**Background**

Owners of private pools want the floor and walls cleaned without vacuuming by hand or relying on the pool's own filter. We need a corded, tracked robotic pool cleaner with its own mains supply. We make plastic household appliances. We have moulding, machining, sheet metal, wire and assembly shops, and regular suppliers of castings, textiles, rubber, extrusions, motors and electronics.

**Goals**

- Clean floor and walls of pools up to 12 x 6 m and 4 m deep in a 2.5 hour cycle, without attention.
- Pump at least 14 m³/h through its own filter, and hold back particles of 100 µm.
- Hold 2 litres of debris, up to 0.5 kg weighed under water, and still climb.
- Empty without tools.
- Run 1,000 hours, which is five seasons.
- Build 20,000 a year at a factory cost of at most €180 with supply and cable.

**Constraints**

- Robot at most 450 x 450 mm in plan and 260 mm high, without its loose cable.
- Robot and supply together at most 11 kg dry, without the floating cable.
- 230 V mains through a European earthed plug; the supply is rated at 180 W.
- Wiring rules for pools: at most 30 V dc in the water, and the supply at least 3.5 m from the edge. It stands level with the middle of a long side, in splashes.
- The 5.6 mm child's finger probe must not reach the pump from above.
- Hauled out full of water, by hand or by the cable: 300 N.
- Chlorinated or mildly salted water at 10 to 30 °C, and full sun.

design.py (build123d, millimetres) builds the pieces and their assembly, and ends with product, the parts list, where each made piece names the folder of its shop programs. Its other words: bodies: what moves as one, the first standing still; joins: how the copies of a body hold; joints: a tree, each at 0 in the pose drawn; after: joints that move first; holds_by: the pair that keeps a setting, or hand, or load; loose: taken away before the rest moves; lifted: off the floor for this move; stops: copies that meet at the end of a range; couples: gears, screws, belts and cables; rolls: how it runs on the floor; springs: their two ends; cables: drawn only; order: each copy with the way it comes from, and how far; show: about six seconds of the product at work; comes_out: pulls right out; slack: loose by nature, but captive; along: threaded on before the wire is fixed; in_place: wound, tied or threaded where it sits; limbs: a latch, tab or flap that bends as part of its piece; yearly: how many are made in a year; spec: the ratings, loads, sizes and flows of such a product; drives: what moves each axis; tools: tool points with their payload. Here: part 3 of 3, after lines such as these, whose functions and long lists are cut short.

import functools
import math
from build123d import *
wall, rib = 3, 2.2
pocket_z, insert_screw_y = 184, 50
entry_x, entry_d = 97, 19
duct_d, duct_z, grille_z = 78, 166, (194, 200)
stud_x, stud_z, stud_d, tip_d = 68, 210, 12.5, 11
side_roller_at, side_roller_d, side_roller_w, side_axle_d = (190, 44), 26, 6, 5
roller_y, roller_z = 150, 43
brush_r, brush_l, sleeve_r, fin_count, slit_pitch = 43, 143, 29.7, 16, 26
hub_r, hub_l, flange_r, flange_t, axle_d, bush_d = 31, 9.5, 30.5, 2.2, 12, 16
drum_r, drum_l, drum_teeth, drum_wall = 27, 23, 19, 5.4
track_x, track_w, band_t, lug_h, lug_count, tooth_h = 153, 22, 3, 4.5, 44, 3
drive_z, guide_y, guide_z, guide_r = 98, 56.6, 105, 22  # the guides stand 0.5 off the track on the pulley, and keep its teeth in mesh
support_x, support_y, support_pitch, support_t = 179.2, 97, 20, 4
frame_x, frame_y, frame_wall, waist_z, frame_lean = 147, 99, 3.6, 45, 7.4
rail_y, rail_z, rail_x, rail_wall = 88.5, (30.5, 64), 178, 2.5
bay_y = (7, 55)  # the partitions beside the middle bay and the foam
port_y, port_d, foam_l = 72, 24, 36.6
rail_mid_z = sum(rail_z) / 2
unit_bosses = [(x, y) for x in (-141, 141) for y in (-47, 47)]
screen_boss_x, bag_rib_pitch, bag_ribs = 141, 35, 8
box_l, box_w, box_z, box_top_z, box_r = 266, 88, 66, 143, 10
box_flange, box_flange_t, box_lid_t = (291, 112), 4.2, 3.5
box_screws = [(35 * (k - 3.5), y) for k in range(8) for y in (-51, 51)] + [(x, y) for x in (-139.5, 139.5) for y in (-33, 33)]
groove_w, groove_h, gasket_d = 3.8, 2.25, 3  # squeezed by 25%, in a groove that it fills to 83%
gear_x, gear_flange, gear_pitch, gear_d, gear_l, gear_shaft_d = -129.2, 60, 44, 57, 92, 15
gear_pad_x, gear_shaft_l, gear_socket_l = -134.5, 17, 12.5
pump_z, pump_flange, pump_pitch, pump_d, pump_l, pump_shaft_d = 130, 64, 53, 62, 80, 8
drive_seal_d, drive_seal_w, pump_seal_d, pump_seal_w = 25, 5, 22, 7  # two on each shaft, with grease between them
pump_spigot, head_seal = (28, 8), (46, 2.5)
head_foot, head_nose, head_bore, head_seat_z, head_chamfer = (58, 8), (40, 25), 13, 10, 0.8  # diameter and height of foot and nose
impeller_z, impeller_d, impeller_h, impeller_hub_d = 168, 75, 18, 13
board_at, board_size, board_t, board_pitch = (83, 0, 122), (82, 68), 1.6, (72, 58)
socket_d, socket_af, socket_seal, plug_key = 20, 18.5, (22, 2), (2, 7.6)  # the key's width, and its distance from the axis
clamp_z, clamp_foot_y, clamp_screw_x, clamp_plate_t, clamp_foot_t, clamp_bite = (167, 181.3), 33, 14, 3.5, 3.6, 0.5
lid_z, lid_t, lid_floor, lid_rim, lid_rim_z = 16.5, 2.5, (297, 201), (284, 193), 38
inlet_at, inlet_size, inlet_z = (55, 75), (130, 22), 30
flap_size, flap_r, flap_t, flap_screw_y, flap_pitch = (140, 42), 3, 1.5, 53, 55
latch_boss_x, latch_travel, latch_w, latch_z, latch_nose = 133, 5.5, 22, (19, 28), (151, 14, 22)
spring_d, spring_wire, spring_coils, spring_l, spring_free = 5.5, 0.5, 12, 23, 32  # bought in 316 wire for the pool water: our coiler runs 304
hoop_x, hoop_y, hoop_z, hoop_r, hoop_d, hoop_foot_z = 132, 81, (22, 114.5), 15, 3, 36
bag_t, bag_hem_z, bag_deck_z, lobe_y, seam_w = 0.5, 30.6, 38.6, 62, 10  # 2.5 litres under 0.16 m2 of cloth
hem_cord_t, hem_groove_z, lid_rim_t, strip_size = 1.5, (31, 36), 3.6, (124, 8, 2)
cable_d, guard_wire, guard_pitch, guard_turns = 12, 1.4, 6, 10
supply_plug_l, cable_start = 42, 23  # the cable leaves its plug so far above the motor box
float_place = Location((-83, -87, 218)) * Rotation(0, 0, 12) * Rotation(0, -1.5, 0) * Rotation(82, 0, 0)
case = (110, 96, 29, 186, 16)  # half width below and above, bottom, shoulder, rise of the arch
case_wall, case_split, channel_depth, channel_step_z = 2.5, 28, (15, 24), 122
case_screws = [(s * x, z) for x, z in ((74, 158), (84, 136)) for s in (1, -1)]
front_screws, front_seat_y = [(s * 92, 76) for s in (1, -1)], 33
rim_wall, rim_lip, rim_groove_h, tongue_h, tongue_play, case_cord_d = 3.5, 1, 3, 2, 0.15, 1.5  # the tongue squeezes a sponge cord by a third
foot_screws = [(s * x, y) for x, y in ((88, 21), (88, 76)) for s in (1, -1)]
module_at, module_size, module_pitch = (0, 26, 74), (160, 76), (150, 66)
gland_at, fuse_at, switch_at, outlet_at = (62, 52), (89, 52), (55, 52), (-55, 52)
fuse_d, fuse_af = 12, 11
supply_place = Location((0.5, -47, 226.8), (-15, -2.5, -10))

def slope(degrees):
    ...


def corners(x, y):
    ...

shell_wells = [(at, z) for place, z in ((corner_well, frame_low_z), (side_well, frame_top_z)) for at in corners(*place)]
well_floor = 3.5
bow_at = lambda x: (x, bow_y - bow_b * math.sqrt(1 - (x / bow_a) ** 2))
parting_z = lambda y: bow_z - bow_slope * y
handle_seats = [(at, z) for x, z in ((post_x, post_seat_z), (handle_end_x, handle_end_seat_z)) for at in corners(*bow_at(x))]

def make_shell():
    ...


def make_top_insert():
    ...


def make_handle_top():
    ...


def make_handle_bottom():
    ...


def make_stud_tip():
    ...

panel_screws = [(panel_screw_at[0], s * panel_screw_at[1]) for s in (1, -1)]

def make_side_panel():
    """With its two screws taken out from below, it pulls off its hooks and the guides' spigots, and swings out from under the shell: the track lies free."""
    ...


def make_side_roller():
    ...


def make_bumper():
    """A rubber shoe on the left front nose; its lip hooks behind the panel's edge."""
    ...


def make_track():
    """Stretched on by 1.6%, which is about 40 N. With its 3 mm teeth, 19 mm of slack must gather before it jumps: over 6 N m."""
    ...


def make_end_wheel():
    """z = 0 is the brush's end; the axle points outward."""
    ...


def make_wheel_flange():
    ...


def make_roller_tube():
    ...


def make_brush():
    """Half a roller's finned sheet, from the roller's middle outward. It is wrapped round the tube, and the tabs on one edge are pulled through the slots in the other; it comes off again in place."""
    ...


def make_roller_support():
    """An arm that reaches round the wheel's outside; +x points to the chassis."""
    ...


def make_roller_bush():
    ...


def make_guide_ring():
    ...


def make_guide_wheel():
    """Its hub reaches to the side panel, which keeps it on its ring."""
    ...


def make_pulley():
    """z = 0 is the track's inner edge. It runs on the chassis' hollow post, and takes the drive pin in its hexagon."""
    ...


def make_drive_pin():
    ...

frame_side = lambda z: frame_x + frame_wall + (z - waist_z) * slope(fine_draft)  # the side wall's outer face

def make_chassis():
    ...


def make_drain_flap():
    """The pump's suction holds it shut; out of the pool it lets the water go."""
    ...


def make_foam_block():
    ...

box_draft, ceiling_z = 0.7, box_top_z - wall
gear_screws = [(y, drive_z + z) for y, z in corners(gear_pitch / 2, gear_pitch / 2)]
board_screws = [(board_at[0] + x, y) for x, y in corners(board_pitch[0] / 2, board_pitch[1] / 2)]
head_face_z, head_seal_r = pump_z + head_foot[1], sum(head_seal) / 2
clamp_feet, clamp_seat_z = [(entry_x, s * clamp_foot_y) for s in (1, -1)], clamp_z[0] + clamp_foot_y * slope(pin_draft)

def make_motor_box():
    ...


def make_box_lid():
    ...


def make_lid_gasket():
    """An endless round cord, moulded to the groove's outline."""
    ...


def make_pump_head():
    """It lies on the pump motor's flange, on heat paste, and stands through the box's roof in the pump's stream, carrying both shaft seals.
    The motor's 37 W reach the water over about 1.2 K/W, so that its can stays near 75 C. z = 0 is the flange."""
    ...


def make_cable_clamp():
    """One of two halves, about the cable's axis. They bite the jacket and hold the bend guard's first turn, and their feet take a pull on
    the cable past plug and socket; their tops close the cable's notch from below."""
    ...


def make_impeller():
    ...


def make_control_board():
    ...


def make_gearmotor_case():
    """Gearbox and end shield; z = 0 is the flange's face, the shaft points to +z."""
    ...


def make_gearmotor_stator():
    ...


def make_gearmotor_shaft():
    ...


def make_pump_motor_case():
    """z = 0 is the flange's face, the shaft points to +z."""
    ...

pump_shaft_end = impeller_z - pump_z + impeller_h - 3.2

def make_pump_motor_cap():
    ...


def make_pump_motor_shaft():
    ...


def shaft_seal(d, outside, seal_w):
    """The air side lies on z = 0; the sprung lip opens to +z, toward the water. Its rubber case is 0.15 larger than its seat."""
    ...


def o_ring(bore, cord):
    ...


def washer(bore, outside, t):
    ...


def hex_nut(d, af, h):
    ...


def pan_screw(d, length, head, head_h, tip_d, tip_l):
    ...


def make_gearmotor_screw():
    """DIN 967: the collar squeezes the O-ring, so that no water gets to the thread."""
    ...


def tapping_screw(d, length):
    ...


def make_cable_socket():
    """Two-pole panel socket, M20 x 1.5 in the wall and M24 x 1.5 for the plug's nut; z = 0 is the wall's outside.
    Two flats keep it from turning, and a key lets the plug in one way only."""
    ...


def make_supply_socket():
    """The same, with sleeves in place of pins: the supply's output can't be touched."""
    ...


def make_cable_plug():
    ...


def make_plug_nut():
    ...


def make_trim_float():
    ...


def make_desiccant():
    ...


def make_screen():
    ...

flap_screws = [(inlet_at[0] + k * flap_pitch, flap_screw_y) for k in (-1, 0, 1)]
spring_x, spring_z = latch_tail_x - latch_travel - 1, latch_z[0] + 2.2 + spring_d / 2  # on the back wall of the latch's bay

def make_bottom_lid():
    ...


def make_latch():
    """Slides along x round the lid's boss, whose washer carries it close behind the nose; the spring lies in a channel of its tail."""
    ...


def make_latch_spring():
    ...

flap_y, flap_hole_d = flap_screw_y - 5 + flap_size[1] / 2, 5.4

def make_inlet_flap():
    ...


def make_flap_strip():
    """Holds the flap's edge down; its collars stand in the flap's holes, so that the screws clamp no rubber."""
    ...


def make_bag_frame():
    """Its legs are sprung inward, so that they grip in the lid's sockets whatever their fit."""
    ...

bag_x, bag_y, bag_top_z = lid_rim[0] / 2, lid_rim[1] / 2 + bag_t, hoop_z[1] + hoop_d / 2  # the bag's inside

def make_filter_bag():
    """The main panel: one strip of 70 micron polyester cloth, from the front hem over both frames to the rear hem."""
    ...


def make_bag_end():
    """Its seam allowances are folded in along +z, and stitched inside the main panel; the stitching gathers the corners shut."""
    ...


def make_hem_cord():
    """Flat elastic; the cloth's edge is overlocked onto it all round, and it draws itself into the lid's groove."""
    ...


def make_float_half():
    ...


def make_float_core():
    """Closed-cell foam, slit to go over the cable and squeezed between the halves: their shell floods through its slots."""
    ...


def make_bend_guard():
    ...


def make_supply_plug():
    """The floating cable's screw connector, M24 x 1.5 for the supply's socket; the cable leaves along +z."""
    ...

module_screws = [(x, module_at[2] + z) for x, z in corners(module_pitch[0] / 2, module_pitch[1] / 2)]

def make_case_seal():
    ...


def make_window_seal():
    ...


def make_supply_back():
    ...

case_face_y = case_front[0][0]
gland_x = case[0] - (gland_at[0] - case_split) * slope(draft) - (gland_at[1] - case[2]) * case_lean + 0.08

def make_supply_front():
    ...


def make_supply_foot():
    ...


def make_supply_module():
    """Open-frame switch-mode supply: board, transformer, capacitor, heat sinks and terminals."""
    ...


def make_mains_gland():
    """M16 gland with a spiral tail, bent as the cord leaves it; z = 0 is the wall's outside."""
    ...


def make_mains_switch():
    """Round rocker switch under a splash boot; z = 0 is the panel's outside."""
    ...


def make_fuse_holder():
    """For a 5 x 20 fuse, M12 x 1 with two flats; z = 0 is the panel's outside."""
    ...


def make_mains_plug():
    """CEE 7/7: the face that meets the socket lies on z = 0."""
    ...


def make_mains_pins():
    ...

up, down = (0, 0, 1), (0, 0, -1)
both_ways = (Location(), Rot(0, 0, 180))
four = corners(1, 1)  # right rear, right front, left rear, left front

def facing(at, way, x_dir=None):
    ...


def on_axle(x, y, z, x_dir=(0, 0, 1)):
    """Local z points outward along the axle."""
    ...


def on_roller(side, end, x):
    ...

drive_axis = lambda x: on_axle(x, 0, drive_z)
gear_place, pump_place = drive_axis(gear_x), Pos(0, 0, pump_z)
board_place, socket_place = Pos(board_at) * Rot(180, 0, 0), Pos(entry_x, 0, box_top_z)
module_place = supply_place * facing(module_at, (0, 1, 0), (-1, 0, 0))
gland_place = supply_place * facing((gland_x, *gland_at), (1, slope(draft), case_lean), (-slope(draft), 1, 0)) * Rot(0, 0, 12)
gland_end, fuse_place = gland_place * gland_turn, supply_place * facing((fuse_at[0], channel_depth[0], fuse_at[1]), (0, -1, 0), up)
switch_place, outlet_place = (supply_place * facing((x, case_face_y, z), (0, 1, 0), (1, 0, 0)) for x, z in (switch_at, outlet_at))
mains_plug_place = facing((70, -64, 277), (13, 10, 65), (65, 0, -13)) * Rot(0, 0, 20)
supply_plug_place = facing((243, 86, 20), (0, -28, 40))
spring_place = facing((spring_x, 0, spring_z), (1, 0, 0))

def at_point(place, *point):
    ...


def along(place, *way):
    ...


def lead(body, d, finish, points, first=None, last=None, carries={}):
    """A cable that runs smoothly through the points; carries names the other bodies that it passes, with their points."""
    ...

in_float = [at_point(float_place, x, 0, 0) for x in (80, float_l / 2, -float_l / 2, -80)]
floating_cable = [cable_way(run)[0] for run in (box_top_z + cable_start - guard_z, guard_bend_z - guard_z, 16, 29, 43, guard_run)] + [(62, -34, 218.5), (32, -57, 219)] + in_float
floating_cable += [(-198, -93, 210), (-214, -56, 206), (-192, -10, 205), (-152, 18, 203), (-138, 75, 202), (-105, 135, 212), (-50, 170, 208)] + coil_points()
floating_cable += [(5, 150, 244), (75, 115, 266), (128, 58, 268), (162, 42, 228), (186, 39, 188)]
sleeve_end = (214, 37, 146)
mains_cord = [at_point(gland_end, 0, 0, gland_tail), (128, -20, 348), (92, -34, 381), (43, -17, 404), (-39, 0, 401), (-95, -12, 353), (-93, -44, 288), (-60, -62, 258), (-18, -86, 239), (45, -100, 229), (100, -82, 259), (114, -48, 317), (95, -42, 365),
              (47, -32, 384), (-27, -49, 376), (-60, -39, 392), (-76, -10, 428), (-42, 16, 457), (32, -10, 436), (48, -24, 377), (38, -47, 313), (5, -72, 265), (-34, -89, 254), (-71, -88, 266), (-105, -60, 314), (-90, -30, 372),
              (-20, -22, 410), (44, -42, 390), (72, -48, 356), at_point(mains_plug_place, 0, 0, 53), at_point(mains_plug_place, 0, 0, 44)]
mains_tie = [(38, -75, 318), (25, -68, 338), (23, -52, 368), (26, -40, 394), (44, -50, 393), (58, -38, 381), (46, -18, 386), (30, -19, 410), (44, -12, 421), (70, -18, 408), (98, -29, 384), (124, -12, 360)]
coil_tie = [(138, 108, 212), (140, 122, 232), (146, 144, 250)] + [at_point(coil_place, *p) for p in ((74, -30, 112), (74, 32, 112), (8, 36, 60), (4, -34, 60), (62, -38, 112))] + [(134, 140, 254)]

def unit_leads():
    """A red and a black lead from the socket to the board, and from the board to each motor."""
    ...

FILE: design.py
def supply_leads():
    """Live through fuse and switch, neutral and earth straight to the module; its output to the socket."""
    # Each lead joins the two halves and has a service loop, so that they can stand 80 apart for wiring; earth has more slack than live and neutral
    inside = lambda *points: [at_point(supply_place, *p) for p in points]
    mouth, y, z = gland_x - 10, *gland_at
    terminal, row = module_at[1] + 12, module_at[2]
    tab = lambda s: (switch_at[0], case_face_y - 22, switch_at[1] + 3.5 * s)
    back, front = along(supply_place, 0, -1, 0), along(supply_place, 0, 1, 0)
    fuse = lambda s: (fuse_at[0], channel_depth[0] + 27, fuse_at[1] + 3 * s)
    leads = [lead("supply", 2.2, "brown plastic", inside((mouth, y - 2, z + 1), (88, 63, 56), (82, 71, 66), (80, 75, 80), (80, 68, 92), (80, 57, 90), (81, 54, 77), (85, 54, 64), fuse(1)), last=back),
             lead("supply", 2.2, "brown plastic", inside(fuse(-1), (91, 52, 44), (93, 64, 39), (91, 77, 38), (81, 83, 38), (72, 76, 38), (73, 62, 38), (71, 50, 39), (62, 46, 42), (55, 53, 46), tab(-1)), front, front),
             lead("supply", 2.2, "brown plastic", inside(tab(1), (53, 60, 56), (44, 57, 59), (38, 65, 66), (38, 74, 77), (45, 74, 89), (56, 69, 87), (60, 63, 74), (66, 52, 68), (70, terminal, row - 5)), back, back),
             lead("supply", 2.2, "blue plastic", inside((mouth, y + 1, z - 1.5), (84, 66, 50), (71, 73, 59), (67, 79, 74), (66, 78, 89), (66, 67, 96), (66, 57, 90), (68, 51, 78), (70, terminal, row)), last=back),
             lead("supply", 2.2, "#9bc53d plastic", inside((mouth, y + 1, z + 1.5), (87, 70, 53), (77, 80, 61), (74, 79, 78), (73, 72, 94), (73, 63, 107), (73, 51, 109), (73, 46, 100), (72, 49, 88), (70, terminal, row + 5)), last=back)]
    for s, finish in ((1, "red plastic"), (-1, "black plastic")):
        loop = [(-73, 49, 70), (-84, 56, 59), (-94, 66, 50), (-92, 78, 46), (-81, 80, 45), (-75, 70, 45), (-74, 57, 46), (-65, 50, 48), (-56, 57, 50)]
        leads.append(lead("supply", 2.4, finish, inside((-70, terminal, row + 4 * s), *[(a, b, c + 3.5 * s) for a, b, c in loop], (outlet_at[0], case_face_y - 13, outlet_at[1] + 3.5 * s)), front, front))
    return leads


if __name__ == "__main__":
    shell, top_insert, handle_top, handle_bottom, stud_tip = make_shell(), make_top_insert(), make_handle_top(), make_handle_bottom(), make_stud_tip()
    side_panel, side_roller, bumper, chassis, drain_flap, foam_block = make_side_panel(), make_side_roller(), make_bumper(), make_chassis(), make_drain_flap(), make_foam_block()
    track, end_wheel, wheel_flange, roller_tube, brush = make_track(), make_end_wheel(), make_wheel_flange(), make_roller_tube(), make_brush()
    roller_support, roller_bush, guide_ring, guide_wheel, pulley, drive_pin = make_roller_support(), make_roller_bush(), make_guide_ring(), make_guide_wheel(), make_pulley(), make_drive_pin()
    motor_box, box_lid, lid_gasket, impeller, control_board = make_motor_box(), make_box_lid(), make_lid_gasket(), make_impeller(), make_control_board()
    screen, bottom_lid, latch, latch_spring, inlet_flap, bag_frame, filter_bag = make_screen(), make_bottom_lid(), make_latch(), make_latch_spring(), make_inlet_flap(), make_bag_frame(), make_filter_bag()
    flap_strip, hem_cord, trim_float, supply_socket = make_flap_strip(), make_hem_cord(), make_trim_float(), make_supply_socket()
    bag_end, pump_head, cable_clamp, case_seal, window_seal = make_bag_end(), make_pump_head(), make_cable_clamp(), make_case_seal(), make_window_seal()
    float_half, float_core, bend_guard = make_float_half(), make_float_core(), make_bend_guard()
    supply_back, supply_front, supply_foot = make_supply_back(), make_supply_front(), make_supply_foot()
    gearmotor_case, gearmotor_stator, gearmotor_shaft = make_gearmotor_case(), make_gearmotor_stator(), make_gearmotor_shaft()
    pump_motor_case, pump_motor_cap, pump_motor_shaft = make_pump_motor_case(), make_pump_motor_cap(), make_pump_motor_shaft()
    drive_seal, pump_seal = shaft_seal(gear_shaft_d, drive_seal_d, drive_seal_w), shaft_seal(pump_shaft_d, pump_seal_d, pump_seal_w)
    screw_seal, socket_ring, head_ring = o_ring(4, 1.5), o_ring(*socket_seal), o_ring(*head_seal)
    cable_socket, cable_plug, plug_nut, supply_plug, desiccant = make_cable_socket(), make_cable_plug(), make_plug_nut(), make_supply_plug(), make_desiccant()
    supply_module, mains_gland, mains_switch, mains_plug, mains_pins = make_supply_module(), make_mains_gland(), make_mains_switch(), make_mains_plug(), make_mains_pins()
    fuse_holder, fuse_nut = make_fuse_holder(), hex_nut(fuse_d, 14, 2)
    socket_nut, gland_nut, latch_washer = hex_nut(socket_d, 24, 3), hex_nut(16, 19, 2.8), washer(3.7, 11, 0.8)
    small_screw, case_screw, screw, end_screw, post_screw, frame_screw = (tapping_screw(*size) for size in ((2.9, 9.5), (3.5, 9.5), (3.5, 13), (3.5, 19), (3.5, 25), (4.2, 16)))
    gearmotor_screw, impeller_screw = make_gearmotor_screw(), pan_screw(3, 8, 5.6, 2.4, 2.3, 0.4)

    assembly = Compound(children=[
        Location() * chassis,  # Chassis-1
        Location() * shell,  # Shell-1
        Location() * top_insert,  # Top insert-1
        *[turn * handle_top for turn in both_ways],  # Handle top
        *[turn * handle_bottom for turn in both_ways],  # Handle bottom
        *[turn * Pos(*bow_at(x), stud_z) * stud_tip for turn in both_ways for x in (-stud_x, stud_x)],  # Stud tip
        *[turn * side_panel for turn in both_ways],  # Side panel
        *[turn * facing((side_roller_at[0], 0, side_roller_at[1]), (0, 1, 0)) * side_roller for turn in both_ways],  # Side roller
        Location() * bumper,  # Bumper-1
        *[on_axle(s * frame_side(rail_mid_z), e * port_y, rail_mid_z) * drain_flap for s, e in four],  # Drain flap
        *[on_axle(s * (frame_side(rail_z[1]) + 0.1), e * (sum(bay_y) + rail_wall) / 2, rail_mid_z, (0, 1, 0)) * foam_block for s, e in four],  # Foam block
        *[Location(Plane.YZ.offset(x)) * track for x in (track_x, -track_x - track_w)],  # Track
        *[on_roller(1, e, 0) * roller_tube for e in (1, -1)],  # Roller tube
        *[on_roller(s, e, 0) * brush for s, e in four],  # Brush
        *[on_roller(s, e, brush_l) * end_wheel for s, e in four],  # End wheel
        *[on_roller(s, e, brush_l + hub_l + drum_l) * wheel_flange for s, e in four],  # Wheel flange
        *[on_axle(s * support_x, e * roller_y, roller_z, (0, -e, 0)) * roller_support for s, e in four],  # Roller support
        *[on_axle(s * support_x, e * roller_y, roller_z) * roller_bush for s, e in four],  # Roller bush
        *[on_axle(s * track_x, e * guide_y, guide_z) * guide_wheel for s, e in four],  # Guide wheel
        *[on_axle(s * track_x, e * guide_y, guide_z) * guide_ring for s, e in four],  # Guide ring
        *[drive_axis(s * track_x) * pulley for s in (1, -1)],  # Pulley
        gear_place * Pos(0, 0, gear_shaft_l - gear_socket_l + 0.15) * drive_pin,  # Drive pin-1
        Location() * trim_float,  # Trim float-1
        Location() * motor_box,  # Motor box-1
        Location() * box_lid,  # Box lid-1
        Pos(0, 0, box_z + groove_h / 2) * lid_gasket,  # Lid gasket-1
        gear_place * gearmotor_case,  # Gearmotor case-1
        gear_place * gearmotor_stator,  # Gearmotor stator-1
        gear_place * gearmotor_shaft,  # Gearmotor shaft-1
        *[drive_axis(gear_pad_x - k * drive_seal_w) * drive_seal for k in (0, 1)],  # Drive seal
        pump_place * pump_motor_case,  # Pump motor case-1
        pump_place * pump_motor_cap,  # Pump motor cap-1
        pump_place * pump_motor_shaft,  # Pump motor shaft-1
        pump_place * pump_head,  # Pump head-1
        Pos(0, 0, head_face_z + 0.38 * head_seal[1]) * head_ring,  # Head O-ring-1
        *[pump_place * Pos(0, 0, head_seat_z + k * pump_seal_w) * pump_seal for k in (0, 1)],  # Pump seal
        Pos(0, 0, impeller_z) * impeller,  # Impeller-1
        board_place * control_board,  # Control board-1
        Pos(-85, box_w / 2 - wall - (drive_z - box_z) * slope(box_draft) - 4, drive_z) * Rot(box_draft, 0, 0) * desiccant,  # Desiccant-1
        socket_place * cable_socket,  # Cable socket-1
        outlet_place * supply_socket,  # Supply socket-1
        *[place * Pos(0, 0, 0.78) * socket_ring for place in (socket_place, outlet_place)],  # Socket O-ring
        *[place * Pos(0, 0, -t - 3) * socket_nut for place, t in ((socket_place, wall), (outlet_place, case_wall))],  # Socket nut
        socket_place * cable_plug,  # Cable plug-1
        socket_place * plug_nut,  # Plug nut-1
        *[Pos(entry_x, 0, 0) * turn * cable_clamp for turn in both_ways],  # Cable clamp
        Location() * bend_guard,  # Bend guard-1
        *[float_place * Rot(a, 0, 0) * float_half for a in (0, 180)],  # Float half
        float_place * Rot(0, 90, 0) * float_core,  # Float core-1
        supply_plug_place * supply_plug,  # Supply plug-1
        Location() * screen,  # Screen-1
        Location() * bottom_lid,  # Bottom lid-1
        *[turn * latch for turn in both_ways],  # Latch
        *[turn * spring_place * latch_spring for turn in both_ways],  # Latch spring
        *[turn * Pos(inlet_at[0], flap_y, inlet_z) * inlet_flap for turn in both_ways],  # Inlet flap
        *[turn * Pos(0, hoop_y, 0) * bag_frame for turn in both_ways],  # Bag frame
        *[turn * Pos(inlet_at[0], flap_screw_y, inlet_z) * flap_strip for turn in both_ways],  # Flap strip
        Location() * filter_bag,  # Filter bag-1
        *[turn * Location(Plane.YZ.offset(-bag_x - bag_t)) * bag_end for turn in both_ways],  # Bag end
        Location() * hem_cord,  # Hem cord-1
        supply_place * supply_back,  # Supply back-1
        supply_place * supply_front,  # Supply front-1
        supply_place * case_seal,  # Case seal-1
        supply_place * window_seal,  # Window seal-1
        supply_place * supply_foot,  # Supply foot-1
        module_place * supply_module,  # Supply module-1

        gland_place * mains_gland,  # Mains gland-1
        gland_place * Pos(0, 0, -rim_wall - 0.1 - 2.8) * gland_nut,  # Gland nut-1
        fuse_place * fuse_holder,  # Fuse holder-1
        fuse_place * Pos(0, 0, -case_wall - 2) * fuse_nut,  # Fuse nut-1
        switch_place * mains_switch,  # Mains switch-1
        mains_plug_place * mains_plug,  # Mains plug-1
        mains_plug_place * mains_pins,  # Mains pins-1
        *[on_axle(gear_pad_x + 0.6, *at) * screw_seal for at in gear_screws],  # Screw seal
        *[on_axle(gear_pad_x, *at) * gearmotor_screw for at in gear_screws],  # Gearmotor screw
        *[facing((*at, pump_z - 3), down) * screw for at in corners(pump_pitch / 2, pump_pitch / 2)],  # Pump screw
        *[facing((*at, board_at[2] - board_t), down) * small_screw for at in board_screws],  # Board screw
        *[facing((*at, box_z - box_lid_t), down) * screw for at in box_screws],  # Box screw
        Pos(0, 0, impeller_z + impeller_h) * impeller_screw,  # Impeller screw-1
        *[Pos(*at, box_z + box_flange_t) * frame_screw for at in unit_bosses],  # Unit screw
        *[on_axle(s * (support_x + support_t), e * support_y, roller_z + z) * frame_screw for s, e in four for z in (-support_pitch / 2, support_pitch / 2)],  # Support screw
        *[turn * facing((*at, rail_z[0]), down) * screw for turn in both_ways for at in panel_screws],  # Panel screw
        *[Pos(entry_x, 0, 0) * turn * facing((-clamp_screw_x, clamp_plate_t, sum(clamp_z) / 2), (0, 1, 0)) * screw for turn in both_ways],  # Clamp screw
        *[Pos(*at, 2 * clamp_z[0] + clamp_foot_t - clamp_seat_z) * frame_screw for at in clamp_feet],  # Anchor screw
        *[Pos(*at, z + well_floor) * frame_screw for at, z in shell_wells],  # Shell screw
        *[facing((*at, z), down) * post_screw for at, z in handle_seats[:4]],  # Post screw
        *[facing((*at, z), down) * end_screw for at, z in handle_seats[4:]],  # Handle screw
        *[Pos(*at, pocket_z + 2.5) * screw for at in corners(0, insert_screw_y)],  # Insert screw
        *[facing((*at, waist_z - 2), down) * screw for at in corners(screen_boss_x, 0)],  # Screen screw
        *[turn * Pos(*at, inlet_z + flap_t + strip_size[2]) * small_screw for turn in both_ways for at in flap_screws],  # Flap screw
        *[turn * Pos(latch_boss_x, 0, latch_z[0] - 1) * latch_washer for turn in both_ways],  # Latch washer
        *[turn * facing((latch_boss_x, 0, latch_z[0] - 1), down) * screw for turn in both_ways],  # Latch screw
        *[supply_place * facing((x, module_at[1] + 1.6, z), (0, 1, 0)) * small_screw for x, z in module_screws],  # Module screw
        *[supply_place * facing((x, channel_depth[1], z), (0, -1, 0)) * case_screw for x, z in case_screws],  # Case screw
        *[supply_place * facing((x, front_seat_y + case_wall, z), (0, 1, 0)) * screw for x, z in front_screws],  # Front screw
        *[supply_place * facing((*at, case[2] - 13.5), down) * screw for at in foot_screws],  # Foot screw
    ])


def made(name, material, finish, **more):
    return {name: {"folder": name.lower().replace(" ", "_"), "material": material, "finish": finish, **more}}


def bought(name, what, material, finish, grams, **more):
    return {name: {"bought": what, "material": material, "finish": finish, "grams": grams, **more}}


def thread(male, d, pitch, start, end, at=(0, 0)):
    return {"male": male, "d": d, "pitch": pitch, "from": [*at, start], "to": [*at, end]}


def copies(name, *numbers):
    """One number counts the copies; several pick them."""
    return [f"{name}-{n}" for n in (numbers if len(numbers) > 1 else range(1, numbers[0] + 1))]


def put(names, way, travel, **more):
    return {"put": [names] if isinstance(names, str) else names, "from": list(way), "travel": travel, **more}


def hinge(name, at, axis=(1, 0, 0)):
    return {"name": name, "type": "hinge", "on": "frame", "moves": name, "at": list(at), "axis": list(axis)}


pale_blue, navy, orange, white, black, grey = "#bfe3fb plastic", "#1e1c6e plastic", "#ee5a14 plastic", "#f4f2ea plastic", "black plastic", "#d5dbd5 plastic"
gearmotor = "geared DC motor 24 V 30 W, 50:1, 60 rpm, 3 N m, stainless output with 10 mm hexagon socket"
pump_motor = "brushed DC motor 24 V 60 W, 2800 rpm, 0.2 N m, ball bearings, stainless shaft 8 mm"
mains_lead = "moulded earthed mains lead 250 V 10 A, 2 m of rubber cord 3 x 1 mm2"
wet_plug = "keyed cable plug IP68, 2 poles, 10 A, with coupling nut M24, moulded on 17 m of floating cable 2 x 1.5 mm2"
corner_names = ["right rear", "right front", "left rear", "left front"]
sides = [(1, 1), (2, -1)]  # the copy's number, and the side that it is on
tapping = {"2.9x9.5": ("Board", "Flap", "Module"), "3.5x9.5": ("Case",), "3.5x13": ("Pump", "Box", "Insert", "Screen", "Latch", "Foot", "Panel", "Clamp", "Front"), "3.5x19": ("Handle",), "3.5x25": ("Post",), "4.2x16": ("Unit", "Support", "Shell", "Anchor")}
supply_copies = ["Supply back-1", "Supply front-1", "Supply foot-1", "Supply module-1", "Mains gland-1", "Gland nut-1", "Fuse holder-1", "Fuse nut-1", "Mains switch-1", "Supply socket-1", "Socket O-ring-2", "Socket nut-2",
                 *copies("Module screw", 4), *copies("Case screw", 4), *copies("Front screw", 2), *copies("Foot screw", 4), "Case seal-1", "Window seal-1"]


def roller_steps(n, name):
    """The roller goes into its bush in the left arm, and the right arm follows at once."""
    ends = ((n, 1), (n + 2, -1))
    arm = lambda k, s: [{"group": f"arm {k}", "steps": [{"put": [f"Roller support-{k}"]}, put(f"Roller bush-{k}", (-s, 0, 0), 12)]}, put(f"@arm {k}", (s, 0, 0), 20), put(copies("Support screw", 2 * k - 1, 2 * k), (s, 0, 0), 20)]
    roller = [{"put": [f"Roller tube-{n}"]}, *[put(f"{piece}-{k}", (s, 0, 0), 30) for piece in ("End wheel", "Wheel flange") for k, s in ends], *[{"put": [f"Brush-{k}"], "in_place": "wound"} for k, s in ends]]
    return [*arm(*ends[1]), {"group": name, "steps": roller}, {"put": [f"@{name}"], "path": [[10, 0, 0], [0, (3 - 2 * n) * 70, 0]]}, *arm(*ends[0])]


def side_steps(n, s):
    out, mine = (s, 0, 0), (2 * n - 1, 2 * n)
    return [put(copies("Drain flap", *mine), out, 40), put(f"Pulley-{n}", out, 40),
            *[step for k in mine for step in ({"group": f"guide {k}", "steps": [{"put": [f"Guide wheel-{k}"]}, put(f"Guide ring-{k}", (-s, 0, 0), 30)]}, put(f"@guide {k}", out, 40))],
            {"put": [f"Track-{n}"], "in_place": "threaded"},  # stretched over the wheels' flanges, laid on the pulley and tucked under the guides
            put(copies("Foam block", *mine), out, 45),
            {"group": f"panel {n}", "steps": [{"put": [f"Side panel-{n}"]}, put(f"Side roller-{n}", (-s, 0, 0), 25)] + [put("Bumper-1", (0, -1, 0), 40)] * (s < 0)}, put(f"@panel {n}", out, 30),
            put(copies("Panel screw", *mine), down, 30)]


def socket_steps(n, name, place):
    out = along(place, 0, 0, 1)
    inward = [-v for v in out]
    return [{"group": f"socket {n}", "steps": [{"put": [name]}, put(f"Socket O-ring-{n}", inward, 15)]}, put(f"@socket {n}", out, 20), put(f"Socket nut-{n}", inward, 14)]


product = {
    "name": "Corded, tracked robotic pool cleaner with its mains supply",
    "yearly": 20000,
    "pieces": {
        **made("Chassis", "ABS", white), **made("Shell", "ASA", pale_blue), **made("Top insert", "ASA", navy), **made("Side panel", "ASA", navy),
        **made("Handle top", "ASA", orange), **made("Handle bottom", "ASA", orange), **made("Stud tip", "TPE", "#2b2420 rubber"), **made("Bumper", "TPE", "black rubber"),
        **made("Side roller", "acetal (POM)", "#8fb0cf plastic"), **made("Drain flap", "rubber EPDM", "black rubber"), **made("Foam block", "foam", "#e8e8e0 plastic"),
        **made("Track", "TPU", "#b5a36a plastic"), **made("Roller tube", "ABS", white), **made("Brush", "TPE", "#f57c00 plastic"),
        **made("End wheel", "acetal (POM)", white), **made("Wheel flange", "acetal (POM)", white), **made("Roller support", "ABS", white), **made("Roller bush", "HDPE", black),
        **made("Guide wheel", "acetal (POM)", white), **made("Guide ring", "HDPE", black), **made("Pulley", "acetal (POM)", white), **made("Drive pin", "stainless steel 316", "stainless steel"),
        **made("Motor box", "PBT-GF30", black), **made("Box lid", "PBT-GF30", black), **made("Lid gasket", "rubber NBR", "black rubber"), **made("Impeller", "PBT-GF30", "#e9e0c4 plastic"),
        **made("Control board", "FR4", "green plastic"), **made("Screen", "PP", white), **made("Bottom lid", "ABS", white), **made("Latch", "acetal (POM)", "#f2c500 plastic"),
        **bought("Latch spring", "compression spring 5.5 x 32, 12 coils of 0.5 mm wire, stainless 316", "stainless steel 316", "stainless steel", 0.3), **made("Inlet flap", "rubber EPDM", "#dcdcd4 rubber"), **made("Bag frame", "stainless steel 316", "stainless steel"), **made("Filter bag", "fabric", "white fabric"),
        **made("Bag end", "fabric", "white fabric"), **made("Pump head", "aluminium 6061-T6", "aluminium"), **made("Cable clamp", "PBT-GF30", "#f2c500 plastic"),
        **made("Float half", "PP", "#0b62b8 plastic"), **made("Float core", "foam", "#e8e8e0 plastic"), **made("Trim float", "foam", "#e8e8e0 plastic"), **made("Flap strip", "ABS", white),
        **made("Bend guard", "stainless steel 316", "stainless steel", flexible=True),
        **made("Supply back", "PC-ABS V0", grey), **made("Supply front", "PC-ABS V0", grey), **made("Supply foot", "PC-ABS V0", grey),
        **bought("Gearmotor case", gearmotor, "aluminium and steel", "aluminium", 850, threads=[thread(False, 4, 0.7, 0, -8, at) for at in corners(gear_pitch / 2, gear_pitch / 2)]),
        **bought("Gearmotor stator", gearmotor, "steel", "black paint", 170), **bought("Gearmotor shaft", gearmotor, "stainless steel 316", "stainless steel", 35),
        **bought("Pump motor case", pump_motor, "steel", "zinc steel", 900), **bought("Pump motor cap", pump_motor, "PBT-GF30", black, 70),
        **bought("Pump motor shaft", pump_motor, "stainless steel 316", "stainless steel", 29, threads=[thread(False, 3, 0.5, pump_shaft_end, pump_shaft_end - 9)]),
        **bought("Drive seal", "rotary shaft seal 15 x 25 x 5 for 1 bar, nbr, with 316 stainless spring", "rubber", "black rubber", 3.6),
        **bought("Pump seal", "rotary shaft seal 8 x 22 x 7 for 1 bar, nbr, with 316 stainless spring", "rubber", "black rubber", 5.1),
        **bought("Case seal", "closed-cell EPDM sponge cord 1.5 mm, joined to a ring of 713", "foam", "black rubber", 0.6),
        **bought("Window seal", "closed-cell EPDM sponge cord 1.5 mm, joined to a ring of 272", "foam", "black rubber", 0.25),
        **bought("Hem cord", "flat elastic cord 5 x 1.5, polyester braid", "fabric", "white fabric", 5),
        **bought("Desiccant", "self-adhesive silica gel pouch, 15 g", "felt", "white fabric", 15),
        **bought("Cable socket", "keyed panel socket IP68, 2 poles, 10 A, M20", "PA6", black, 14, threads=[thread(True, socket_d, 1.5, 0, -10), thread(True, 24, 1.5, 4, 15)]),
        **bought("Supply socket", "keyed panel socket IP67, 2 poles, 10 A, M20", "PA6", black, 14, threads=[thread(True, socket_d, 1.5, 0, -10)]),
        **bought("Socket nut", "thin panel nut M20x1.5, hexagon 24, 3 thick, brass", "brass", "nickel", 5.3, threads=[thread(False, socket_d, 1.5, 0, 3)]),
        **bought("Cable plug", wet_plug, "TPU", "#0f86b5 plastic", 12), **bought("Plug nut", wet_plug, "acetal (POM)", white, 8, threads=[thread(False, 24, 1.5, 6, 18)]),
        **bought("Supply plug", "keyed cable plug IP67, 2 poles, 10 A, with coupling nut M24", "PA6", black, 24),
        **bought("Supply module", "open frame power supply 230 V to 24 V, 7.5 A, 180 W, lacquered, with overload cut-out", "FR4", "green plastic", 390),
        **bought("Mains gland", "cable gland M16 with spiral bend relief and cord grip, IP68", "PA6", black, 11, threads=[thread(True, 16, 1.5, 0, -10)]),
        **bought("Gland nut", "thin panel nut M16x1.5, hexagon 19, 2.8 thick, brass", "brass", "nickel", 2.7, threads=[thread(False, 16, 1.5, 0, 2.8)]),
        **bought("Fuse holder", "sealed panel fuse holder IP67, M12, with 5 x 20 fuse, 250 V T2A", "PA6", black, 5, threads=[thread(True, 12, 1, 0, -10)]),
        **bought("Fuse nut", "thin panel nut M12x1, hexagon 14, 2 thick, brass", "brass", "nickel", 1, threads=[thread(False, 12, 1, 0, 2)]),
        **bought("Mains switch", "round rocker switch 250 V 6 A with splash boot, snap-in", "PA6", black, 7),
        **bought("Mains plug", mains_lead, "pvc", black, 189), **bought("Mains pins", mains_lead, "brass, nickel plated", "nickel", 7),
        **bought("Latch washer", "large washer ISO7093 M3.5, 11 x 0.8, stainless A4", "stainless steel 316", "stainless steel", 0.53),
        "Socket O-ring": {"bought": "ORING 22x2"}, "Screw seal": {"bought": "ORING 4x1.5"}, "Head O-ring": {"bought": "ORING 46x2.5"},
        **bought("Gearmotor screw", "pan head screw with collar DIN 967, M4 x 12, stainless A4, with locking patch", "stainless steel 316", "stainless steel", 2.2, threads=[thread(True, 4, 0.7, 0, -12)]),
        **{name: {"bought": size, "material": "stainless steel 316", "finish": "stainless steel"} for name, size in [("Impeller screw", "ISO7045 M3x8")]  # with a locking patch
           + [(f"{name} screw", f"TAPPING {size}") for size, names in tapping.items() for name in names]},
    },
    "bodies": {
        "frame": ["Chassis-1"],
        "drive": ["Pulley-2", "Drive pin-1", "Gearmotor shaft-1"], "idle pulley": ["Pulley-1"],
        **{f"{name} roller": [f"Roller tube-{n}", *[c for piece in ("Brush", "End wheel", "Wheel flange") for c in copies(piece, n, n + 2)]] for n, name in ((1, "rear"), (2, "front"))},
        **{f"{name} guide": [f"Guide wheel-{n}", f"Guide ring-{n}"] for n, name in enumerate(corner_names, 1)},
        "impeller": ["Impeller-1", "Pump motor shaft-1", "Impeller screw-1"],
        "right side roller": ["Side roller-1"], "left side roller": ["Side roller-2"],
        "filter": ["Bottom lid-1", "Filter bag-1", "Hem cord-1", *copies("Flap screw", 6), *[c for piece in ("Bag end", "Inlet flap", "Flap strip", "Bag frame", "Latch spring", "Latch washer", "Latch screw") for c in copies(piece, 2)]],
        "right latch": ["Latch-1"], "left latch": ["Latch-2"],
        "supply": supply_copies, "mains plug": ["Mains plug-1", "Mains pins-1"], "float": [*copies("Float half", 2), "Float core-1"],
    },
    "joins": [
        *[[f"Handle top-{n}", f"Handle bottom-{n}", "weld"] for n in (1, 2)], *[[f"Stud tip-{n}", f"Handle top-{(n + 1) // 2}", "snap"] for n in range(1, 5)],
        *[[f"Side panel-{n}", "Chassis-1", "snap"] for n in (1, 2)], ["Bumper-1", "Side panel-2", "snap"],
        # Light push fits, the wheels keyed in their tubes; arms and side panels trap each of them, tight or not
        *[[f"{a}-{n}", f"{b}-{n}", "press"] for n in range(1, 5) for a, b in (("Wheel flange", "End wheel"), ("Roller bush", "Roller support"), ("Guide ring", "Guide wheel"))],
        *[[f"End wheel-{n}", f"Roller tube-{2 - n % 2}", "press"] for n in range(1, 5)],
        *[[f"Drain flap-{n}", "Chassis-1", "snap"] for n in range(1, 5)], ["Float half-1", "Float half-2", "snap"],
        *[[f"{seal}-{n}", seat, "press"] for n in (1, 2) for seal, seat in (("Drive seal", "Motor box-1"), ("Pump seal", "Pump head-1"))],
        ["Bend guard-1", "Cable clamp-1", "clamp"],
        ["Float core-1", "Float half-1", "clamp"],  # squeezed between the halves, which hooks hold shut
        *[[f"Bag frame-{n}", "Bottom lid-1", "press"] for n in (1, 2)],  # pushed in, and held by the spring of their legs
        *[[f"Bag end-{n}", other, "sew"] for n in (1, 2) for other in ("Filter bag-1", "Hem cord-1")],
        ["Hem cord-1", "Filter bag-1", "sew"], ["Hem cord-1", "Bottom lid-1", "tie"], ["Mains switch-1", "Supply front-1", "snap"], ["Desiccant-1", "Motor box-1", "glue"],
    ],
    "joints": [
        hinge("drive", (-track_x, 0, drive_z)), hinge("idle pulley", (track_x, 0, drive_z)),
        hinge("front roller", (0, -roller_y, roller_z)), hinge("rear roller", (0, roller_y, roller_z)),
        *[hinge(f"{name} guide", (s * track_x, e * guide_y, guide_z)) for name, (s, e) in zip(corner_names, four)],
        hinge("impeller", (0, 0, impeller_z), up),
        *[hinge(f"{name} side roller", (s * side_roller_at[0], 0, side_roller_at[1]), (0, 1, 0)) for name, s in (("right", 1), ("left", -1))],
        {"name": "filter", "type": "slide", "on": "frame", "moves": "filter", "at": [0, 0, lid_z], "axis": list(down), "range": [0, 110], "comes_out": True, "lifted": True,
         "after": {"right latch": latch_travel, "left latch": latch_travel}, "holds_by": ["Latch-1", "Chassis-1"]},
        *[{"name": f"{name} latch", "type": "slide", "on": "filter", "moves": f"{name} latch", "at": [s * latch_boss_x, 0, latch_z[0]], "axis": [-s, 0, 0], "range": [0, latch_travel]} for name, s in (("right", 1), ("left", -1))],
        {"name": "supply", "type": "slide", "on": "frame", "moves": "supply", "at": at_point(supply_place, 0, 60, 0), "axis": list(up), "range": [0, 200], "loose": True},  # stored on the robot; in use it stands by the pool
        {**hinge("float", at_point(float_place, 0, 0, 0), along(float_place, 1, 0, 0)), "slack": True},  # it grips the cable, and swings with it
        {**hinge("mains plug", mains_cord[-1], along(mains_plug_place, *up)), "on": "supply", "slack": True},  # moulded on its cord, and hangs from it
    ],
    "stops": [{"joint": f"{name} latch", "at": at, "between": [f"Latch-{n}", "Bottom lid-1"]} for n, name in ((1, "right"), (2, "left")) for at in (0, latch_travel)],
    "springs": [{"copy": f"Latch spring-{n}", "from": ["filter", [s * spring_x, 0, spring_z]], "to": [f"{name} latch", [s * (spring_x + spring_l), 0, spring_z]]} for n, name, s in ((1, "right", 1), (2, "left", -1))],
    "couples": [
        {"follows": "front roller", "drive": "drive", "between": ["End wheel-4", "Pulley-2"], "belt": "Track-2"},
        {"follows": "rear roller", "drive": "drive", "between": ["End wheel-3", "Pulley-2"], "belt": "Track-2"},
        {"follows": "idle pulley", "drive": "front roller", "between": ["Pulley-1", "End wheel-2"], "belt": "Track-1"},
        *[{"follows": f"{name} guide", "drive": f"{name.split()[1]} roller", "between": [f"Guide wheel-{n}", f"End wheel-{n}"], "belt": f"Track-{(n + 1) // 2}", "crossed": True} for n, name in enumerate(corner_names, 1)],
    ],
    "limbs": [{"name": f"{name} flap", "of": f"Inlet flap-{n}", "box": [[-flap_size[0], 10 - flap_size[1] / 2, -1], [flap_size[0], flap_size[1], 3]],
               "at": [s * inlet_at[0], s * (flap_screw_y + 5), inlet_z + flap_t], "axis": [s, 0, 0], "range": [0, 55]} for (n, s), name in zip(sides, ("rear", "front"))],
    "rolls": {"along": [0, -1, 0], "wheels": [["front roller", "Brush-2", "Brush-4"], ["rear roller", "Brush-1", "Brush-3"]], "driven_by": "front roller"},
    "drives": [{"joint": "drive", "by": ["Gearmotor case-1", "Gearmotor shaft-1"], "rated": 3, "peak": 6, "speed": 360},
               {"joint": "impeller", "by": ["Pump motor case-1", "Pump motor shaft-1"], "rated": 0.2, "peak": 0.28, "speed": 16800}],
    "tools": [{"on": "Bottom lid-1", "at": [0, 0, inlet_z], "payload_kg": 0.5}],
    # Rails: 230 V, 1 A from the mains cord, through fuse and switch, to the supply module; 24 V, 7.5 A from the module, through the floating
    # cable and its keyed plugs, to the board's J1, its 8 A fuse and a MOSFET that blocks reversed poles; 5 V, 30 mA for the controller
    # and 3.3 V, 1 mA for the accelerometer, from the board's regulators.
    # Pump motor: 3.5 A, cut pulse by pulse at 5 A (0.28 N m); low-side switch with flyback diode and shunt, on J2.
    # Gearmotor: 1.2 A, limited to 2.4 A; H-bridge with shunt, on J3. Both peaks together are 7.4 A.
    # The accelerometer tells the front wall from the rear one, and the drive reverses. To change lane, the pump is pulsed on the wall:
    # the robot lets go, slews and comes down askew. A pump that runs dry (under 1.5 A) or a box over 70 C stops both motors.
    # No brakes, encoders or fans; the supply's switch cuts both drives.
    "cables": [
        lead("frame", cable_d, "#0f86b5 plastic", floating_cable, up, carries={"float": in_float[1:3]}), lead("frame", 14, "#0b72c8 plastic", [floating_cable[-1], sleeve_end]),
        lead("frame", 8, "#0b62b8 plastic", [sleeve_end, (236, 44, 100), at_point(supply_plug_place, 0, 0, supply_plug_l)], Vector(sleeve_end) - floating_cable[-1], along(supply_plug_place, 0, 0, -1)),
        lead("supply", 7, "black rubber", mains_cord, along(gland_end, *up), along(mains_plug_place, *down), {"mains plug": mains_cord[-1:]}), *unit_leads(), *supply_leads(),
        lead("supply", 5, "white fabric", mains_tie), lead("frame", 5, "white fabric", coil_tie),
    ],
    "order": [
        {"put": ["Chassis-1"]},
        {"group": "motor unit", "steps": [
            {"put": ["Motor box-1"]}, *[put(f"Drive seal-{n}", (-1, 0, 0), 12) for n in (1, 2)], *socket_steps(1, "Cable socket-1", socket_place),
            {"put": ["Gearmotor case-1", "Gearmotor stator-1", "Gearmotor shaft-1"], "path": [[22, 0, 0], [0, 0, -70]]},
            put(copies("Screw seal", 4), (-1, 0, 0), 5), put(copies("Gearmotor screw", 4), (-1, 0, 0), 15),
            put("Control board-1", down, 60), put(copies("Board screw", 4), down, 70), put("Desiccant-1", (0, slope(box_draft), -1), 60),
            put("Head O-ring-1", down, 80), {"group": "pump head", "steps": [{"put": ["Pump head-1"]}, *[put(f"Pump seal-{n}", up, 16) for n in (1, 2)]]}, put("@pump head", down, 95),
            put(["Pump motor case-1", "Pump motor cap-1", "Pump motor shaft-1"], down, 125), put(copies("Pump screw", 4), down, 80),
            put("Lid gasket-1", down, 25), put("Box lid-1", down, 30), put(copies("Box screw", len(box_screws)), down, 16), put("Impeller-1", up, 20), put("Impeller screw-1", up, 10)]},
        put("@motor unit", up, 120), put(copies("Unit screw", 4), up, 100), put("Drive pin-1", (-1, 0, 0), 50),
        *roller_steps(1, "rear brushes"), *roller_steps(2, "front brushes"), *[step for n, s in sides for step in side_steps(n, s)],
        put(["Cable plug-1", "Plug nut-1"], up, 15), *[put(f"Cable clamp-{n}", (0, s, 0), 15) for n, s in sides], *[put(f"Clamp screw-{n}", (0, s, 0), 16) for n, s in sides],
        put(copies("Anchor screw", 2), up, 20), put("Trim float-1", up, 45),
        {"group": "cover", "steps": [{"put": ["Shell-1"]}, *[step for n in (1, 2) for step in (
            {"group": f"handle {n}", "steps": [{"put": [f"Handle top-{n}"]}, put(copies("Stud tip", 2 * n - 1, 2 * n), up, 8), put(f"Handle bottom-{n}", down, 20)]}, put(f"@handle {n}", up, 20))],
            put(copies("Post screw", 4) + copies("Handle screw", 4), down, 30)]},
        put("@cover", up, 190), put(copies("Shell screw", 6), up, 50), put("Top insert-1", up, 45), put(copies("Insert screw", 2), up, 30), put("Bend guard-1", up, 45),  # threaded along the cable before its connector is fitted
        {"group": "float", "steps": [{"put": ["Float core-1"]}, put("Float half-1", along(float_place, 0, 0, 1), 40), put("Float half-2", along(float_place, 0, 0, -1), 40)]}, put("@float", up, 40),
        put("Supply plug-1", (1, 0, 0), 30), put("Screen-1", down, 130), put(copies("Screen screw", 2), down, 45),
        {"group": "filter", "steps": [{"put": ["Bottom lid-1"]}, put(copies("Inlet flap", 2), up, 12), put(copies("Flap strip", 2), up, 12), put(copies("Flap screw", 6), up, 15), put(copies("Bag frame", 2), up, 20),
                                      {"group": "bag", "steps": [{"put": ["Filter bag-1"]}, *[put(f"Bag end-{n}", (-s, 0, 0), 15) for n, s in sides]]},
                                      {"put": ["Hem cord-1"], "in_place": "tied"}, put("@bag", up, 95)]},  # the elastic is sewn in already, and is stretched over the rim with the bag
        put("@filter", down, 110),  # the latches go in from below; from then on they ride up their ramps, and the lid clicks home
        *[step for n, s in sides for step in ({"group": f"latch {n}", "steps": [{"put": [f"Latch-{n}"]}, put(f"Latch spring-{n}", up, 10)]}, {"put": [f"@latch {n}"], "path": [[-s * 4.5, 0, 0], [0, 0, -15]]})],
        put(copies("Latch washer", 2), down, 5), put(copies("Latch screw", 2), down, 16),
        {"group": "supply", "steps": [
            {"put": ["Supply front-1"]}, put("Mains switch-1", along(switch_place, 0, 0, 1), 25), *socket_steps(2, "Supply socket-1", outlet_place), put("Mains gland-1", along(gland_place, 0, 0, 1), 14),
            {"put": ["Gland nut-1"], "path": [along(gland_place, 0, 0, -8), along(supply_place, 0, -40, 0)]},
            {"group": "supply back", "steps": [{"put": ["Supply back-1"]}, put("Fuse holder-1", along(fuse_place, *up), 45), put("Fuse nut-1", along(fuse_place, *down), 26),
                                               put("Supply module-1", along(module_place, 0, 0, 1), 10), put(copies("Module screw", 4), along(module_place, 0, 0, 1), 12)]},
            put(["Case seal-1", "Window seal-1"], along(module_place, 0, 0, -1), 6), put("@supply back", along(module_place, 0, 0, -1), 40), put(copies("Case screw", 4), along(module_place, 0, 0, -1), 36),
            put(copies("Front screw", 2), along(module_place, 0, 0, 1), 70), put("Supply foot-1", along(supply_place, *down), 15), put(copies("Foot screw", 4), along(supply_place, *down), 30)]},
        put("@supply", up, 60), put(["Mains plug-1", "Mains pins-1"], (0, -1, 0), 30),
    ],
    "show": [{"move": {"impeller": 720, "front flap": 55, "rear flap": 55}, "seconds": 1}, {"move": {"drive": 400, "impeller": 3600}, "seconds": 2.5, "steady": True}, {"move": {"drive": 0, "impeller": 6480}, "seconds": 2.5, "steady": True}],
    "spec": {"grams": 9100, "volts": 230, "watts": 180,
             "loads": [{"on": "Handle top-1", "newtons": 300, "way": list(up), "at": [*bow_at(0), parting_z(bow_at(0)[1])]}, {"joint": "drive", "newton_metres": 3},  # hauled out full of water; rated torque
                       *[{"on": f"Cable clamp-{n}", "newtons": 150, "way": list(up), "at": [entry_x, s * cable_d / 2, clamp_z[0] + 3]} for n, s in sides]],  # the same haul, by the cable
             "flows": [{"of": "water", "bar": 0.1, "in": [*inlet_at, lid_z + 2], "out": [30, 0, grille_z[1] + 2]}]},
}
